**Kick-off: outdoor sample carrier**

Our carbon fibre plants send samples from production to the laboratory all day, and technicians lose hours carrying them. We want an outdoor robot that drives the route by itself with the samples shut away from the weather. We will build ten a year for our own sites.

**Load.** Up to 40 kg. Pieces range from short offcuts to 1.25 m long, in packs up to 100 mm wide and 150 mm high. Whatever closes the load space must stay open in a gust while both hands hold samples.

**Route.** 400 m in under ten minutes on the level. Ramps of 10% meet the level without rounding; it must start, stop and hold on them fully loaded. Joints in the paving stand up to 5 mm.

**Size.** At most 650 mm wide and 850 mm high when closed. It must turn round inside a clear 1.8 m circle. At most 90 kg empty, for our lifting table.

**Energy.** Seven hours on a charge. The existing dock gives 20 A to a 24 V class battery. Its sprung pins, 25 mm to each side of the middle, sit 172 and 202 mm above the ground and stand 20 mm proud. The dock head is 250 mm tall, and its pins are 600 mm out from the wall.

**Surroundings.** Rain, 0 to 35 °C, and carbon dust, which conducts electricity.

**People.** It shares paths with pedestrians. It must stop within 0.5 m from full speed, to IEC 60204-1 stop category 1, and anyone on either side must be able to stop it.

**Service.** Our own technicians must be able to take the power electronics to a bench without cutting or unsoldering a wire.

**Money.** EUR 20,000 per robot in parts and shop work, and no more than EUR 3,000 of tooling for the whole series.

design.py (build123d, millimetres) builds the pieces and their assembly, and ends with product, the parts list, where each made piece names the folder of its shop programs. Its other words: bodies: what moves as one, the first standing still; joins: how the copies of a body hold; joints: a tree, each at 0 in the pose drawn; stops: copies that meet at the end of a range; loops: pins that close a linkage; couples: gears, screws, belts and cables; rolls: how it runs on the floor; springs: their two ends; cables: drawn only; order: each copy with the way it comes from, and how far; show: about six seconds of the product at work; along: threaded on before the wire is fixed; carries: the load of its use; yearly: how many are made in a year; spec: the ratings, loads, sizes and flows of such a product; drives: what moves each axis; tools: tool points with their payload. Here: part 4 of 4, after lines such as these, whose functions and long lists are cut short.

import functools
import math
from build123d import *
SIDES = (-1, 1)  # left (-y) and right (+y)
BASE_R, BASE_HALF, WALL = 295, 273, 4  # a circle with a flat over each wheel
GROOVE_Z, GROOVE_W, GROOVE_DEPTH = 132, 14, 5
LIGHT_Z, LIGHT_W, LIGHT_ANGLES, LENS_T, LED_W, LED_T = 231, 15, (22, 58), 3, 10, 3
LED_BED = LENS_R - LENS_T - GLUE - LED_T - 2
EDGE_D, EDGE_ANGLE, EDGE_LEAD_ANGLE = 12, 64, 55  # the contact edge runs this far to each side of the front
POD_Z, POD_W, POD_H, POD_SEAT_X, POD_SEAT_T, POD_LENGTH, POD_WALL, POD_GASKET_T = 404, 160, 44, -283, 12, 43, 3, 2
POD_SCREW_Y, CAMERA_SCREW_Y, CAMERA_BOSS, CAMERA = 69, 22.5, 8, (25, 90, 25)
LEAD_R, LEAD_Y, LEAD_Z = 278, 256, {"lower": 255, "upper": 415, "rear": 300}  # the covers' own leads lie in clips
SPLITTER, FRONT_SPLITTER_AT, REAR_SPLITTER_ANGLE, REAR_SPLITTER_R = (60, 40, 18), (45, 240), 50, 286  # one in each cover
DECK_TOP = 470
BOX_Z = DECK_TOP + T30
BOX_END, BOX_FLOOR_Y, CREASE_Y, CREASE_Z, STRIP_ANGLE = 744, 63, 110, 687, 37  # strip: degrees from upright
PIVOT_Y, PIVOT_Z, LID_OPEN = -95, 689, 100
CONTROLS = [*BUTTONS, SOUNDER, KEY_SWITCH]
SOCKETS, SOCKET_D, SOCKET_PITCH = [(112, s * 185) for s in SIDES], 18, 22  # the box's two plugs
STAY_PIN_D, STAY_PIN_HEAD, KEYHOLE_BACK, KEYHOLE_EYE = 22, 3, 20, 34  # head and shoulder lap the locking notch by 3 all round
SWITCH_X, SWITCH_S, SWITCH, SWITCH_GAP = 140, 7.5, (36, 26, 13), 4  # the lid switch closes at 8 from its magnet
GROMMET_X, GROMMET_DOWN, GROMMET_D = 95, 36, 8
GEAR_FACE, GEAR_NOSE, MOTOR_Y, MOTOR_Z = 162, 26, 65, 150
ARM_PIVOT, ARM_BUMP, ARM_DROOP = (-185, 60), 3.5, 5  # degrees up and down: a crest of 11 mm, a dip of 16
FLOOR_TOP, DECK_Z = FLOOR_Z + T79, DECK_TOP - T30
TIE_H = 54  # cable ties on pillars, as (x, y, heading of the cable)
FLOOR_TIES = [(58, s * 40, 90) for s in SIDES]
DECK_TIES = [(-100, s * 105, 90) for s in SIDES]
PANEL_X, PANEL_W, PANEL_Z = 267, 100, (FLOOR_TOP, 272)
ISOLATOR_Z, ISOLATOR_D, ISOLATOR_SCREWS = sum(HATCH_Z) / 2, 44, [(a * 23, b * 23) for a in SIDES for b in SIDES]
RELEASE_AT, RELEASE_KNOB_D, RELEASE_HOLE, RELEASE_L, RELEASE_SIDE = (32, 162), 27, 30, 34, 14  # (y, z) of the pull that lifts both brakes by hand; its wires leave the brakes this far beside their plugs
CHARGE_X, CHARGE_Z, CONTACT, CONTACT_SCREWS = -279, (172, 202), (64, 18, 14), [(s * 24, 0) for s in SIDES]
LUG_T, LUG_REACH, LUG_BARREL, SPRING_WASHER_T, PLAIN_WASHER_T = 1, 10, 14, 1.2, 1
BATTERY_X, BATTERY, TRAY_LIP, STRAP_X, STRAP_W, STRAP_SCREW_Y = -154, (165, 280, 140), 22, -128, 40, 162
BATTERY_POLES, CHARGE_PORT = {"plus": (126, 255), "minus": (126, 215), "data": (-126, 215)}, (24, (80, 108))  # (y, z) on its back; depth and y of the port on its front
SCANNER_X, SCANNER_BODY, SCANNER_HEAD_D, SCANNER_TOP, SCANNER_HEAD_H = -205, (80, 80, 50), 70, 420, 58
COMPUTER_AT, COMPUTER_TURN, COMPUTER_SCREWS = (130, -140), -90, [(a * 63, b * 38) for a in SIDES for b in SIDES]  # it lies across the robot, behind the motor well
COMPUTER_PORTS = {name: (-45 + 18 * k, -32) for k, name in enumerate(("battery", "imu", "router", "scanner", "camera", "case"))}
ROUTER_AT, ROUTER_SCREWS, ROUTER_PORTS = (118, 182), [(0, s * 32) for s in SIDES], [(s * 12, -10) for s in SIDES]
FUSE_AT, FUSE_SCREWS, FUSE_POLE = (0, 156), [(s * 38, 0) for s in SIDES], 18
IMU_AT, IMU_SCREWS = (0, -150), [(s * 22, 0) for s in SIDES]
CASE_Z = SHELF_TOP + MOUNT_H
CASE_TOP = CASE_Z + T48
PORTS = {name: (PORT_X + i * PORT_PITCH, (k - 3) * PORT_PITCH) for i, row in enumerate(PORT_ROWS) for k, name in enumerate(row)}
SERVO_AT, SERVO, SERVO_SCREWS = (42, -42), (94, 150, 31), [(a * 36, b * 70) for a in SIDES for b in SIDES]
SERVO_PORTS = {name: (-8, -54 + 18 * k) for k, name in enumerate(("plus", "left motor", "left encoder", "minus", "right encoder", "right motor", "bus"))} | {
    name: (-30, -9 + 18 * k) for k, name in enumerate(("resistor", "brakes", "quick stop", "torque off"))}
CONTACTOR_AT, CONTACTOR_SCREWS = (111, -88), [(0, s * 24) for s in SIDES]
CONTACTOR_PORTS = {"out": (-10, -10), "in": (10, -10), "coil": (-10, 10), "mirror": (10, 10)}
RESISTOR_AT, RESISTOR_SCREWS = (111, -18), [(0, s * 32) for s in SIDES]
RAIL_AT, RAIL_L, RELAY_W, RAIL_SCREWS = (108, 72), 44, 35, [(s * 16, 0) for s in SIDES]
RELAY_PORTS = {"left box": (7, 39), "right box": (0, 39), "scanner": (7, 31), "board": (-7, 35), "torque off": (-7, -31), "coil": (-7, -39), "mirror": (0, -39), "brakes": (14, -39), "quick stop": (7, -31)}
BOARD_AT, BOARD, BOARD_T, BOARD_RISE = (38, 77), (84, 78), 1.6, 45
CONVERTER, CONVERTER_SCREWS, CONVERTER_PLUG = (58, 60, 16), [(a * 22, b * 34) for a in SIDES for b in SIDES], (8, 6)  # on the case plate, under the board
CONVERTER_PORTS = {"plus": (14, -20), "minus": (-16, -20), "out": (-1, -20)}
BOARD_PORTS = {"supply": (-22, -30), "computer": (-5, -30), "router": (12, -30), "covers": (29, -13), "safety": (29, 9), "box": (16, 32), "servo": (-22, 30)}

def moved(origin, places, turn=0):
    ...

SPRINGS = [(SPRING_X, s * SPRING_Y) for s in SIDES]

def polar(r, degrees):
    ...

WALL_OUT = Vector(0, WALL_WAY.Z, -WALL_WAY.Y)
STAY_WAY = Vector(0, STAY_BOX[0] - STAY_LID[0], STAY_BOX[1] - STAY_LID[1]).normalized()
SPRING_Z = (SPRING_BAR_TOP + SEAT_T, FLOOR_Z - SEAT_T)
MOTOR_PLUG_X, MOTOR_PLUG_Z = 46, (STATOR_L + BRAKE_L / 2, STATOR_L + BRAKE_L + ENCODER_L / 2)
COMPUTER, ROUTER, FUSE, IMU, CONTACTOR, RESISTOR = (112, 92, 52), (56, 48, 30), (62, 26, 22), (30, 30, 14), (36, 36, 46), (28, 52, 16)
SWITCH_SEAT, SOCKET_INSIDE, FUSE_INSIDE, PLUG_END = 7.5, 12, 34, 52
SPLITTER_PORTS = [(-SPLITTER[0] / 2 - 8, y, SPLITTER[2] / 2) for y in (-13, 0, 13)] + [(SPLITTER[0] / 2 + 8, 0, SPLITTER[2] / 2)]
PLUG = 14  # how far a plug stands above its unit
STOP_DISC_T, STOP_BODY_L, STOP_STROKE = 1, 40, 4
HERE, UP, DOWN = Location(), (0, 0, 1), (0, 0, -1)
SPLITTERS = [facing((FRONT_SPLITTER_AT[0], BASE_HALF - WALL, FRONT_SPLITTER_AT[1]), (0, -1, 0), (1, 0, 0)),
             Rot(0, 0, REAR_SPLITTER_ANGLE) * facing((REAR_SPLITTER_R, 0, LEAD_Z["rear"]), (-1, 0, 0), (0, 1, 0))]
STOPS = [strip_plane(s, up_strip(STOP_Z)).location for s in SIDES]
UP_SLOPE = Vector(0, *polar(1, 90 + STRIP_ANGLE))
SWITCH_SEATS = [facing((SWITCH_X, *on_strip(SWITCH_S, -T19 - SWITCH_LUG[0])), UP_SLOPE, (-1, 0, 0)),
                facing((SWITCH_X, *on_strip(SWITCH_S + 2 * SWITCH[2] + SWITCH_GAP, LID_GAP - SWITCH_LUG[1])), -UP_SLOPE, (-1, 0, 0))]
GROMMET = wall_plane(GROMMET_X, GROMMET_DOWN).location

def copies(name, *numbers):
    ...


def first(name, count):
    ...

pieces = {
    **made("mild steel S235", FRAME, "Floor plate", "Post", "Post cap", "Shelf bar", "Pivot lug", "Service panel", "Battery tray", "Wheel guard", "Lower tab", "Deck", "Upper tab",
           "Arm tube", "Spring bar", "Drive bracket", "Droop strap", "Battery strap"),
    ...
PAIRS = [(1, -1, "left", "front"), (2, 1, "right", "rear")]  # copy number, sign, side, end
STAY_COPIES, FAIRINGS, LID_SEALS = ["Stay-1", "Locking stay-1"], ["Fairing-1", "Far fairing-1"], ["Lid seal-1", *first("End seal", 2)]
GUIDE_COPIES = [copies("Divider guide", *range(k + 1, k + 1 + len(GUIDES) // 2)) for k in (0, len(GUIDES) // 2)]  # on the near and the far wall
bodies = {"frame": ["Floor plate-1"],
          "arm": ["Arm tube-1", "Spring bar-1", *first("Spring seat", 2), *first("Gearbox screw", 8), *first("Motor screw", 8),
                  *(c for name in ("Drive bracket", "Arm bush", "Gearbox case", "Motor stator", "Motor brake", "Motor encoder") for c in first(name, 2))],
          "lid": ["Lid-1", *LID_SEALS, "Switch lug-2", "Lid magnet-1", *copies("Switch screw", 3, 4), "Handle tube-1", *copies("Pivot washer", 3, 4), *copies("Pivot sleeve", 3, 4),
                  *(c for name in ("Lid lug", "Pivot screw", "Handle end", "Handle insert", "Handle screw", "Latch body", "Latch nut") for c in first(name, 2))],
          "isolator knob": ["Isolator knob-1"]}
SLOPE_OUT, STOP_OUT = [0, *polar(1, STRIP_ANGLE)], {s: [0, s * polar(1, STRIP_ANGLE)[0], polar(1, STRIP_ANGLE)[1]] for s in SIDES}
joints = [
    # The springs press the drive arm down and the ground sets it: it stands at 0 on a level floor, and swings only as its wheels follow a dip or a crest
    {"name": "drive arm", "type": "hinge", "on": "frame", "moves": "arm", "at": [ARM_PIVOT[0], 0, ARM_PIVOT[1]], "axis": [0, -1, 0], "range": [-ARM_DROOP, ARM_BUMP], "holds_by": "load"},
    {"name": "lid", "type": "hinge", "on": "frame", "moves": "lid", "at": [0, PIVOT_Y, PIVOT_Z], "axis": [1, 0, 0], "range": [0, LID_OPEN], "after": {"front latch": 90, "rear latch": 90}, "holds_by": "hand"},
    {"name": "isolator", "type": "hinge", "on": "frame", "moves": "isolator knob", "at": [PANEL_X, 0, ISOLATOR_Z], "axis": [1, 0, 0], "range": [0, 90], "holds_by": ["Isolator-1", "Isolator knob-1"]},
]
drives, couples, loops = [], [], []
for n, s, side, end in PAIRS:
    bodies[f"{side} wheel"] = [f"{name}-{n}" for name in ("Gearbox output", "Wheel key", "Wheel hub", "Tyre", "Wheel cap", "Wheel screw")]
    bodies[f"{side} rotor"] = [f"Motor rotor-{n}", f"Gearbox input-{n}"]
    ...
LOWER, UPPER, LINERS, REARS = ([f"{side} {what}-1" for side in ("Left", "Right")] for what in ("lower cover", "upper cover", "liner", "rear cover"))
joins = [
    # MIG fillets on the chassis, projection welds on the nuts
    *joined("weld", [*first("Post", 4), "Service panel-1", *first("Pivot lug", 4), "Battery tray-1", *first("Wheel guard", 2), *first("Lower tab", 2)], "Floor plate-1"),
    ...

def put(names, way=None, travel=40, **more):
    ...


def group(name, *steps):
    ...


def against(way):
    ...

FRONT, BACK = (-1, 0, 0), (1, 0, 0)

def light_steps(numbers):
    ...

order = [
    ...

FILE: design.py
    group("box", put("Near wall-1"), put("Far wall-1", (0, 1, 0)), put("End plate-1", FRONT), put("End plate-2", BACK), put("Saddle-1", DOWN), put("Fairing-1", STOP_OUT[-1]), put("Far fairing-1", STOP_OUT[1]),
          *(put(GUIDE_COPIES[n - 1], path=[[0, -40 * s, 0], [0, 0, 260]]) for n, s, *_ in PAIRS), put("Switch lug-1", UP_SLOPE, 80), put("Clinch nut-1", BACK), put("Clinch nut-2", FRONT),
          put([*first("Push button", 2), "Sounder-1", "Key switch-1"], STOP_OUT[1], 50),
          *(put(f"Button nut-{k}", path=[[-36 * v for v in STOP_OUT[1]], [x, 0, 0], [0, 0, -110]]) for k, (x, _) in enumerate(CONTROLS, 1)),
          *(step for n, s, *_ in PAIRS for step in (put(f"Stop disc-{n}", STOP_OUT[s]), put([f"Stop switch-{n}", f"Stop mushroom-{n}"], STOP_OUT[s], 60),
                                                    put(f"Stop nut-{n}", path=[[-42 * v for v in STOP_OUT[s]], [0, 0, -110]]))),
          put(first("Box socket", 2), DOWN), put(first("Socket screw", 8), DOWN), put("Lid switch-1", UP_SLOPE, 80), put(first("Switch screw", 2), UP_SLOPE, 80), put("Grommet-1", path=[list(WALL_OUT * -30), [0, 0, 100]]),
          put("Edge strip-1", path=[[0, 20, 0], [0, 0, 40]])),
    put("@box", UP, 60), put(first("Box screw", 8), UP, 280), put("Cargo mat-1", UP, 280), put(first("Divider", 2), path=[[0, 0, 75], [0, 12, 0], [0, 0, 200]]), put(first("Box plug", 2), DOWN),
    group("handle", put("Handle tube-1"), put("Handle end-1", FRONT), put("Handle end-2", BACK), put(first("Handle insert", 2), against(SLOPE_OUT))),
    group("lid", put("Lid-1"), put(first("Lid lug", 2), DOWN, 70), put("Switch lug-2", against(SLOPE_OUT)), put(first("End seal", 2), DOWN, 70), put("Lid seal-1", against(SLOPE_OUT)),
          put("@handle", SLOPE_OUT), put(first("Handle screw", 2), against(SLOPE_OUT)),
          put("Lid magnet-1", -UP_SLOPE, 70), put(copies("Switch screw", 3, 4), -UP_SLOPE, 70),
          *(put([f"Latch body-{n}", f"Latch knob-{n}"], SLOPE_OUT) for n in (1, 2)),
          *(put(first(name, 2), against(SLOPE_OUT)) for name in ("Latch nut", "Latch cam", "Cam washer", "Cam screw")),
          *(put(name, (-s, 0, 0)) for n, s, *_ in PAIRS for name in (f"Pivot washer-{n + 2}", STAY_COPIES[n - 1], f"Pivot sleeve-{n + 2}", f"Pivot screw-{n}")),
          *(put(f"Stay pin-{n}", path=[list(STAY_WAY * -KEYHOLE_BACK), [-60 * s, 0, 0]]) for n, s, *_ in PAIRS)),
    put("@lid", path=[list(UP_SLOPE * 12), [0, 0, 280]]),
    *(step for n, s, *_ in PAIRS for step in (put(f"Hinge washer-{n}", DOWN), put(f"Pivot washer-{n}", DOWN), put(f"Pivot sleeve-{n}", (s, 0, 0)), put([f"Hinge screw-{n}", f"Stay screw-{n}"], (s, 0, 0)))),
    group("pod", put("Pod-1"), put("Pod window-1", FRONT), put(first("Pod insert", 2), BACK)),
    group("upper cover", put(UPPER[0]), put(UPPER[1], (0, 1, 0))),
    group("front cover", put(LOWER[0]), put(LOWER[1], (0, 1, 0)), put(LINERS[0], UP, 70), put(LINERS[1], UP, 70), put("@upper cover", UP, 70), put(copies("Foot insert", 1, 2), DOWN, 90),
          put("Splitter box-1", (0, -1, 0)), *light_steps((1, 2)), put("Contact edge-1", FRONT, 200), put("Pod gasket-1", FRONT), put("Depth camera-1", FRONT), put(first("Camera screw", 2), BACK), put("@pod", FRONT, 60), put(first("Pod screw", 2), BACK)),
    put("@front cover", FRONT, 900),
    group("rear cover", put(REARS[0]), put(REARS[1], (0, 1, 0)), put(copies("Foot insert", 3, 4), DOWN, 90), put("Splitter box-2", (*polar(-1, REAR_SPLITTER_ANGLE), 0)), *light_steps((3, 4))),
    put("@rear cover", BACK, 700), put(copies("Cover screw", 1, 2), (0, -1, 0)), put(copies("Cover screw", 3, 4), (0, 1, 0)), put(first("Foot screw", 4), DOWN),
]


def lead(d, finish, *corners, start="frame", bend=3.2):
    """A cable along straight runs between the corners, each corner bent to a radius of so many diameters. Its first end is fast to the body start."""
    corners = [Vector(c) for c in corners]
    ways = [(b - a).normalized() for a, b in zip(corners, corners[1:])]
    through = [(corners[0], ways[0])]
    for corner, a, b in zip(corners[1:], ways, ways[1:]):
        half = math.radians(a.get_angle(b)) / 2
        back, bulge = bend * d * math.tan(half), bend * d * (1 / math.cos(half) - 1)
        through += [(corner - a * back, a), (corner + (b - a).normalized() * bulge, (a + b).normalized()), (corner + b * back, b)]
    through.append((corners[-1], ways[-1]))
    kept = [now for now, before in zip(through, [None, *through]) if not before or (now[0] - before[0]).length > 0.5]
    return {"d": d, "finish": finish, "through": [["frame" if k else start, list(p), list(way)] for k, (p, way) in enumerate(kept)]}


def rising(point, z):
    """From a terminal straight up or down to the height z."""
    return [point, (point[0], point[1], z)]


def landing(z, point):
    return rising(point, z)[::-1]


def hop(d, finish, start, z, end, *over):
    """From one upright terminal to another, by a level run at the height z that passes over the given places."""
    return lead(d, finish, *rising(start, z), *((*place, z) for place in over), *landing(z, end))


def terminals(origin, places, z, turn=0):
    return {name: (*moved(origin, [place], turn)[0], z) for name, place in places.items()}


def beside(point, x, y):
    """The next pole of the same terminal."""
    return point[0] + x, point[1] + y, point[2]


OUTSIDE, INSIDE = terminals((0, 0), PORTS, CASE_Z - PLUG_END), terminals((0, 0), PORTS, CASE_Z + SOCKET_INSIDE)
SERVO_PLUG = terminals(SERVO_AT, SERVO_PORTS, CASE_TOP + SERVO[2] + PLUG)
CONTACTOR_PLUG = terminals(CONTACTOR_AT, CONTACTOR_PORTS, CASE_TOP + CONTACTOR[2] + PLUG)
RELAY_PLUG = terminals(RAIL_AT, RELAY_PORTS, CASE_TOP + 77.5)
BOARD_PLUG = terminals(BOARD_AT, BOARD_PORTS, CASE_TOP + BOARD_RISE + BOARD_T)
CONVERTER_POLE, UNDER_BOARD = terminals(BOARD_AT, CONVERTER_PORTS, CASE_TOP + CONVERTER[2] + CONVERTER_PLUG[1]), CASE_TOP + BOARD_RISE - 9
COMPUTER_PLUG = terminals(COMPUTER_AT, COMPUTER_PORTS, FLOOR_TOP + COMPUTER[2] + PLUG, COMPUTER_TURN)
ROUTER_PLUG = [(*place, FLOOR_TOP + ROUTER[2] + PLUG) for place in moved(ROUTER_AT, ROUTER_PORTS)]
FUSE_IN, FUSE_OUT = ((FUSE_AT[0] + s * FUSE_POLE, FUSE_AT[1], FLOOR_TOP + FUSE[2] + PLUG) for s in SIDES)
CONTROL_IN, CONTROL_OUT = (beside((*PORTS["fuse"], CASE_Z + FUSE_INSIDE), 0, 4 * s) for s in SIDES)
POLE = {name: (BATTERY_X + BATTERY[0] / 2 + 12, *place) for name, place in BATTERY_POLES.items()}
LOW_RUN, HIGH_RUN, CHARGE_RUN = FLOOR_TOP + TIE_H, DECK_Z - TIE_H, BATTERY_X - BATTERY[0] / 2 - 11
STUD_X, SCANNER_PLUG_X, SCANNER_PLUG_Z = PANEL_X - 35, SCANNER_X + SCANNER_BODY[0] / 2 + PLUG, SCANNER_TOP - SCANNER_BODY[2] / 2
BOX_PLUG_Z, SOCKET_Z = DECK_TOP - PLUG_END, DECK_TOP + 14
RED, BLUE, JACKET, ORANGE, GREEN = "red rubber", "blue rubber", "black rubber", "orange rubber", "green rubber"


def on_circle(r, z, *angles):
    return [(*polar(r, angle), z) for angle in angles]


def from_light(angle):
    """Out of the back of a light's channel."""
    return [*on_circle(LED_BED, LIGHT_Z, angle), *on_circle(LED_BED - 24, LIGHT_Z, angle)]


def from_fairing(s, place, depth):
    return [(STOPS[s > 0] * Pos(*place, -depth - more)).position for more in (0, 22)]


def from_converter(pole, z):
    """Out from under the board, and up beside it to the height z."""
    x, y = CONVERTER_POLE[pole][0], BOARD_AT[1] - BOARD[1] / 2 - 9
    return [*rising(CONVERTER_POLE[pole], UNDER_BOARD), (x, y, UNDER_BOARD), (x, y, z)]


def from_scanner(s):
    """Through the tie under the deck, to the run beside the case."""
    x = DECK_TIES[0][0]
    return [(SCANNER_PLUG_X, s * 20, SCANNER_PLUG_Z), (x - 28, s * 20, SCANNER_PLUG_Z), (x, s * 60, HIGH_RUN), (x, s * 160, HIGH_RUN)]


def at_splitter(n, gland):
    """Straight out of one of its glands."""
    x, y, z = SPLITTER_PORTS[gland]
    return [(SPLITTERS[n] * Pos(x + math.copysign(more, x), y, z)).position for more in (0, 23)]


# Rails
#   Battery, 25.6 V 60 A: pack with BMS - MIDI fuse - isolator - contactor's inlet; the return goes straight to the drive. 10 mm2, 7 across. The BMS reports charge, current and temperature to the computer.
#   Drives, 25.6 V, 22 A rated and 60 A peak: contactor - servo drive. Each motor hangs on one channel (8 across, with its brake's two cores), its encoder on that channel's input (6 across).
#     The chopper's resistor takes what the motors give back once the contactor is open.
#   Control, 24 V regulated, 3.3 A of the converter's 4.2: ahead of the contactor - 6.3 A fuse - voltage converter, which takes the pack's 20 to 29.2 V - IO board - a fused outlet each for computer (1 A),
#     router (0.2 A), safety relay with scanner and coil (0.5 A), lights and sounder (0.4 A), drive logic (0.2 A) and brakes (2 x 0.5 A). The converter's 9 W of loss go into the case plate.
#   5 V: 0.1 A from the board's converter for its controller; 0.5 A from the computer's USB ports for camera and inertial sensor.
#   Charge, 29.2 V 20 A: front contacts - the pack's charge port, which is fused, and dead until a charger is there.
# Brakes: board - the safety relay's two contacts - the drive's own switch for each motor - motor lead. Either the relay or the drive applies them; it takes both to lift them.
#   The drive lifts them only once it holds torque, and applies them at every standstill before it lets go, so the robot waits and charges on its brakes.
# Stop circuit: both stop buttons, lid switch, contact edge, the scanner's outputs and the drive's fault contact - safety relay. It signals a quick stop at once, and the drive ramps to rest in 0.8 s;
#   after 1 s its contacts, two in series each, open the safe torque off, the brakes' supply and the contactor's coil (IEC 60204-1 category 1). The contact edge and a drive fault open them without delay.
#   From full speed the ramp takes 0.42 m and a grip of 0.3; the scanner's field reaches 1.2 m past the box's nose, which also covers a ramp that fails.
# Reset, only with the contactor's mirror contact closed: precharge, contactor, torque enabled, brakes' supply; the brakes stay on until the drive holds the wheels.
# Brake release, to push the robot: a spring-return key switch on two channels of the relay, with the key kept by the service staff. It counts only if both channels close after the stop has run out,
#   and any stop button overrides it. The relay then feeds the brakes with the torque still off, and the drive applies them again above 0.3 m/s. A channel that sticks is a fault, and blocks reset and release.
#   The pack keeps a tenth of its charge for this; a flat one is fed by a hand charger on the front contacts.
#   With or without current, the pull under the isolator lifts both brakes by hand for as long as it is held, and no stop button overrides it.
# Reset, send, the sounder, the lights and the contact edge hang on the board, which talks to computer and drive by RS-485. The sounder warns for three seconds before each start. Nothing has a fan.
cables = [
    # Battery, charge contacts and isolator
    lead(7, RED, POLE["plus"], beside(POLE["plus"], 32, 0), *landing(218, FUSE_IN)),
    lead(7, RED, *rising(FUSE_OUT, 216), (80, 122, 216), (STUD_X, 116, 216), (STUD_X, 60, ISOLATOR_Z), (STUD_X, 20, ISOLATOR_Z)),
    lead(7, RED, (STUD_X, -20, ISOLATOR_Z), (STUD_X, OUTSIDE["plus"][1], ISOLATOR_Z), *landing(ISOLATOR_Z, OUTSIDE["plus"])),
    lead(7, JACKET, POLE["minus"], beside(POLE["minus"], 32, 0), (20, 122, 178), (84, 116, 178), (96, 0, 178), *landing(178, OUTSIDE["minus"])),
    lead(4, JACKET, POLE["data"], beside(POLE["data"], 32, 0), (10, -135, 234), *landing(234, COMPUTER_PLUG["battery"])),
    *(lead(5, finish, (CHARGE_X + LUG_BARREL, LUG_REACH, z), (CHARGE_RUN, LUG_REACH, z), (CHARGE_RUN, CHARGE_PORT[1][0], z)) for finish, z in zip((JACKET, RED), CHARGE_Z)),
    # Motors with their brakes, and encoders: each lead hangs in a loop that takes up the drive arm's swing
    *(lead(8, ORANGE, *[(x, s * MOTOR_Y, MOTOR_Z + MOTOR_PLUG_Z[0]) for x in (MOTOR_PLUG_X, 88)], (88, s * MOTOR_Y, 195), *landing(195, OUTSIDE[f"{side} motor"]), start="arm") for _, s, side, _ in PAIRS),
    *(lead(6, GREEN, *[(x, s * MOTOR_Y, MOTOR_Z + MOTOR_PLUG_Z[1]) for x in (MOTOR_PLUG_X, 84)], (102, s * 32, 266), (102, s * 32, 212), *landing(212, OUTSIDE[f"{side} encoder"]), start="arm") for _, s, side, _ in PAIRS),
    # The brakes' hand release: a sheathed wire from each brake to the pull, in wide bends
    *(lead(5, JACKET, *[(x, s * MOTOR_Y + RELEASE_SIDE, MOTOR_Z + MOTOR_PLUG_Z[0]) for x in (MOTOR_PLUG_X, 112)], (112, s * MOTOR_Y + RELEASE_SIDE, RELEASE_AT[1]),
           *[(PANEL_X - x, RELEASE_AT[0] + 4 * s, RELEASE_AT[1]) for x in (RELEASE_L + 28, RELEASE_L)], start="arm", bend=8) for s in SIDES),
    # Inside the case: power
    hop(7, RED, INSIDE["plus"], 404, CONTACTOR_PLUG["in"]),
    hop(7, RED, CONTACTOR_PLUG["out"], 404, SERVO_PLUG["plus"]),
    hop(7, JACKET, INSIDE["minus"], 396, SERVO_PLUG["minus"]),
    hop(8, ORANGE, INSIDE["left motor"], 392, SERVO_PLUG["left motor"]),
    hop(8, ORANGE, INSIDE["right motor"], 404, SERVO_PLUG["right motor"], (134, 10)),
    *(hop(6, GREEN, INSIDE[name], 385, SERVO_PLUG[name]) for name in ("left encoder", "right encoder")),
    hop(4, JACKET, (*RESISTOR_AT, CASE_TOP + RESISTOR[2] + PLUG), 405, SERVO_PLUG["resistor"], (60, -52)),
    hop(3, RED, beside(CONTACTOR_PLUG["in"], 0, 3), 390, CONTROL_IN, (160, -72)),
    lead(3, RED, *from_converter("plus", 412), (80, 8, 412), *landing(412, CONTROL_OUT)),
    lead(3, JACKET, *from_converter("minus", 378), (23, -20, 378), *landing(378, beside(SERVO_PLUG["minus"], -5, 0))),
    lead(4, RED, *from_converter("out", 400), *landing(400, BOARD_PLUG["supply"])),
    # Inside the case: stop circuit
    hop(3, BLUE, RELAY_PLUG["coil"], 418, CONTACTOR_PLUG["coil"]),
    hop(3, BLUE, RELAY_PLUG["mirror"], 418, CONTACTOR_PLUG["mirror"]),
    hop(4, BLUE, RELAY_PLUG["torque off"], 422, SERVO_PLUG["torque off"]),
    hop(4, BLUE, RELAY_PLUG["quick stop"], 427, SERVO_PLUG["quick stop"]),
    hop(4, BLUE, RELAY_PLUG["brakes"], 436, SERVO_PLUG["brakes"]),
    hop(4, JACKET, BOARD_PLUG["safety"], 412, RELAY_PLUG["board"]),
    hop(4, JACKET, INSIDE["scanner"], 412, RELAY_PLUG["scanner"], (156, 104)),
    hop(4, JACKET, INSIDE["left box"], 428, RELAY_PLUG["left box"], (185, -50), (184, 111)),
    hop(4, JACKET, INSIDE["right box"], 434, RELAY_PLUG["right box"]),
    # Inside the case: the board's outlets
    hop(4, JACKET, BOARD_PLUG["servo"], 392, SERVO_PLUG["bus"]),
    hop(4, JACKET, INSIDE["computer"], 430, BOARD_PLUG["computer"]),
    hop(3, JACKET, INSIDE["router"], 431, BOARD_PLUG["router"]),
    hop(4, JACKET, beside(INSIDE["right box"], 0, -4), 441, BOARD_PLUG["box"]),
    *(hop(4, JACKET, INSIDE[f"{end} cover"], 440, beside(BOARD_PLUG["covers"], 0, -3 * s)) for _, s, _, end in PAIRS),
    # Computer, router and sensors
    hop(6, JACKET, COMPUTER_PLUG["case"], 236, OUTSIDE["computer"]),
    hop(5, JACKET, ROUTER_PLUG[1], 238, OUTSIDE["router"]),
    lead(5, BLUE, *rising(ROUTER_PLUG[0], 204), (FLOOR_TIES[0][0], 110, 204), *((x, -1.6 * y, LOW_RUN) for x, y, _ in FLOOR_TIES), (70, -105, 224), *landing(224, COMPUTER_PLUG["router"])),
    hop(4, JACKET, (*IMU_AT, FLOOR_TOP + IMU[2] + PLUG), 244, COMPUTER_PLUG["imu"]),
    lead(6, JACKET, *from_scanner(1), (60, 160, HIGH_RUN), (60, 160, 228), *landing(228, OUTSIDE["scanner"])),
    lead(6, BLUE, *from_scanner(-1), *landing(HIGH_RUN, COMPUTER_PLUG["scanner"])),
    # The box: a plug on each side
    *(lead(7, JACKET, *rising((*SOCKETS[n - 1], BOX_PLUG_Z), 280), (168, s * 178, 226), *landing(226, OUTSIDE[f"{side} box"])) for n, s, side, _ in PAIRS),
    *(lead(5, JACKET, *from_fairing(s, (0, 0), STOP_BODY_L - STOP_DISC_T), (80, s * 160, 522), *landing(505, (*SOCKETS[n - 1], SOCKET_Z))) for n, s, *_ in PAIRS),
    *(lead(3, JACKET, *from_fairing(1, place, 34), *landing(512 + 4 * k, (*moved(SOCKETS[1], [polar(6, 270 - 40 * k)])[0], SOCKET_Z))) for k, place in enumerate(CONTROLS)),
    lead(3, JACKET, *((SWITCH_SEATS[0] * Pos(x, 0, SWITCH[2] / 2)).position for x in (SWITCH[0] / 2, SWITCH_X - GROMMET_X)), *((GROMMET * Pos(0, 0, z)).position for z in (18, -18)), (135, 135, 540),
         *landing(520, (SOCKETS[1][0] + 6, SOCKETS[1][1], SOCKET_Z))),
    # The front cover: lights and contact edge meet in its splitter box, and it comes off with two plugs, its own and the camera's
    lead(4, JACKET, *from_light(180 + LIGHT_ANGLES[1]), *on_circle(LEAD_R, LEAD_Z["lower"], *range(230, 114, -5)), *at_splitter(0, 2)[::-1]),
    lead(4, JACKET, *from_light(180 - LIGHT_ANGLES[1]), (-90, 245, 240), *at_splitter(0, 1)[::-1]),
    lead(3, JACKET, *(p for r in (BASE_R - GROOVE_DEPTH, 270) for p in on_circle(r, GROOVE_Z, 180 - EDGE_LEAD_ANGLE)), *on_circle(270, 205, 180 - EDGE_LEAD_ANGLE), *at_splitter(0, 0)[::-1]),
    lead(6, JACKET, *at_splitter(0, 3), (166, 200, 200), *landing(200, OUTSIDE["front cover"])),
    lead(4, JACKET, (POD_SEAT_X - CAMERA_BOSS + 12, 0, POD_Z), (-260, 0, POD_Z), (-260, -80, LEAD_Z["upper"]), *on_circle(LEAD_R, LEAD_Z["upper"], *range(200, 246, 5)),
         *((x, -LEAD_Y, LEAD_Z["upper"]) for x in (-100, 70)), (98, -220, 330), *landing(300, COMPUTER_PLUG["camera"])),
    # The rear cover: its lead hangs in a service loop
    lead(4, JACKET, *from_light(-LIGHT_ANGLES[1]), *on_circle(LED_BED - 20, LEAD_Z["rear"], -55), *on_circle(LEAD_R, LEAD_Z["rear"], *range(-45, 36, 5)), *at_splitter(1, 1)[::-1]),
    lead(4, JACKET, *from_light(LIGHT_ANGLES[1]), *on_circle(274, 250, 44), *on_circle(274, 256, 37), *at_splitter(1, 2)[::-1]),
    lead(6, JACKET, *at_splitter(1, 3), (124, 232, 256), (140, 236, 216), (216, 172, 186), (216, 30, 186), *landing(186, OUTSIDE["rear cover"])),
]

product = {
    "name": "Outdoor autonomous sample carrier",
    "yearly": 10,
    "pieces": pieces,
    "bodies": bodies,
    "joins": joins,
    "joints": joints,
    "stops": [{"joint": "drive arm", "at": ARM_BUMP, "between": ["Drive bracket-1", "Stop pad-1"]}, {"joint": "drive arm", "at": -ARM_DROOP, "between": ["Arm tube-1", "Stop pad-3"]},
              {"joint": "lid", "at": 0, "between": ["End seal-1", "End plate-1"]}, {"joint": "lid", "at": LID_OPEN, "between": ["Stay-1", "Stay pin-1"]}],
    "springs": [{"copy": f"Arm spring-{n}", "from": ["arm", [*place, SPRING_Z[0]]], "to": ["frame", [*place, SPRING_Z[1]]]} for n, place in enumerate(SPRINGS, 1)],
    "loops": loops,
    "couples": couples,
    "drives": drives,
    "rolls": {"along": [-1, 0, 0], "wheels": [["left wheel", "Tyre-1"], ["right wheel", "Tyre-2"], ["front caster axle", "Caster wheel-1"], ["rear caster axle", "Caster wheel-2"]]},
    "tools": [{"on": "Cargo mat-1", "at": [0, 0, (BOX_Z + CREASE_Z) / 2], "payload_kg": 40}],
    # The rated load lies between the dividers; samples of full length centre themselves
    "carries": [{"on": ["Cargo mat-1"], "newtons": 400}],
    "cables": cables,
    "order": order,
    "show": [{"move": {"roll": 900}, "seconds": 1.6}, {"light": True, "seconds": 0.3}, {"move": {"front latch": 90, "rear latch": 90}, "seconds": 0.4},
             {"move": {"lid": LID_OPEN}, "seconds": 1}, {"move": {"lid": 0}, "seconds": 0.8}, {"move": {"front latch": 0, "rear latch": 0}, "seconds": 0.4},
             {"move": {"roll": 1800}, "seconds": 1.6}],
    "spec": {"grams": 80000, "volts": 25.6, "watts": 150, "run_hours": 7},
}
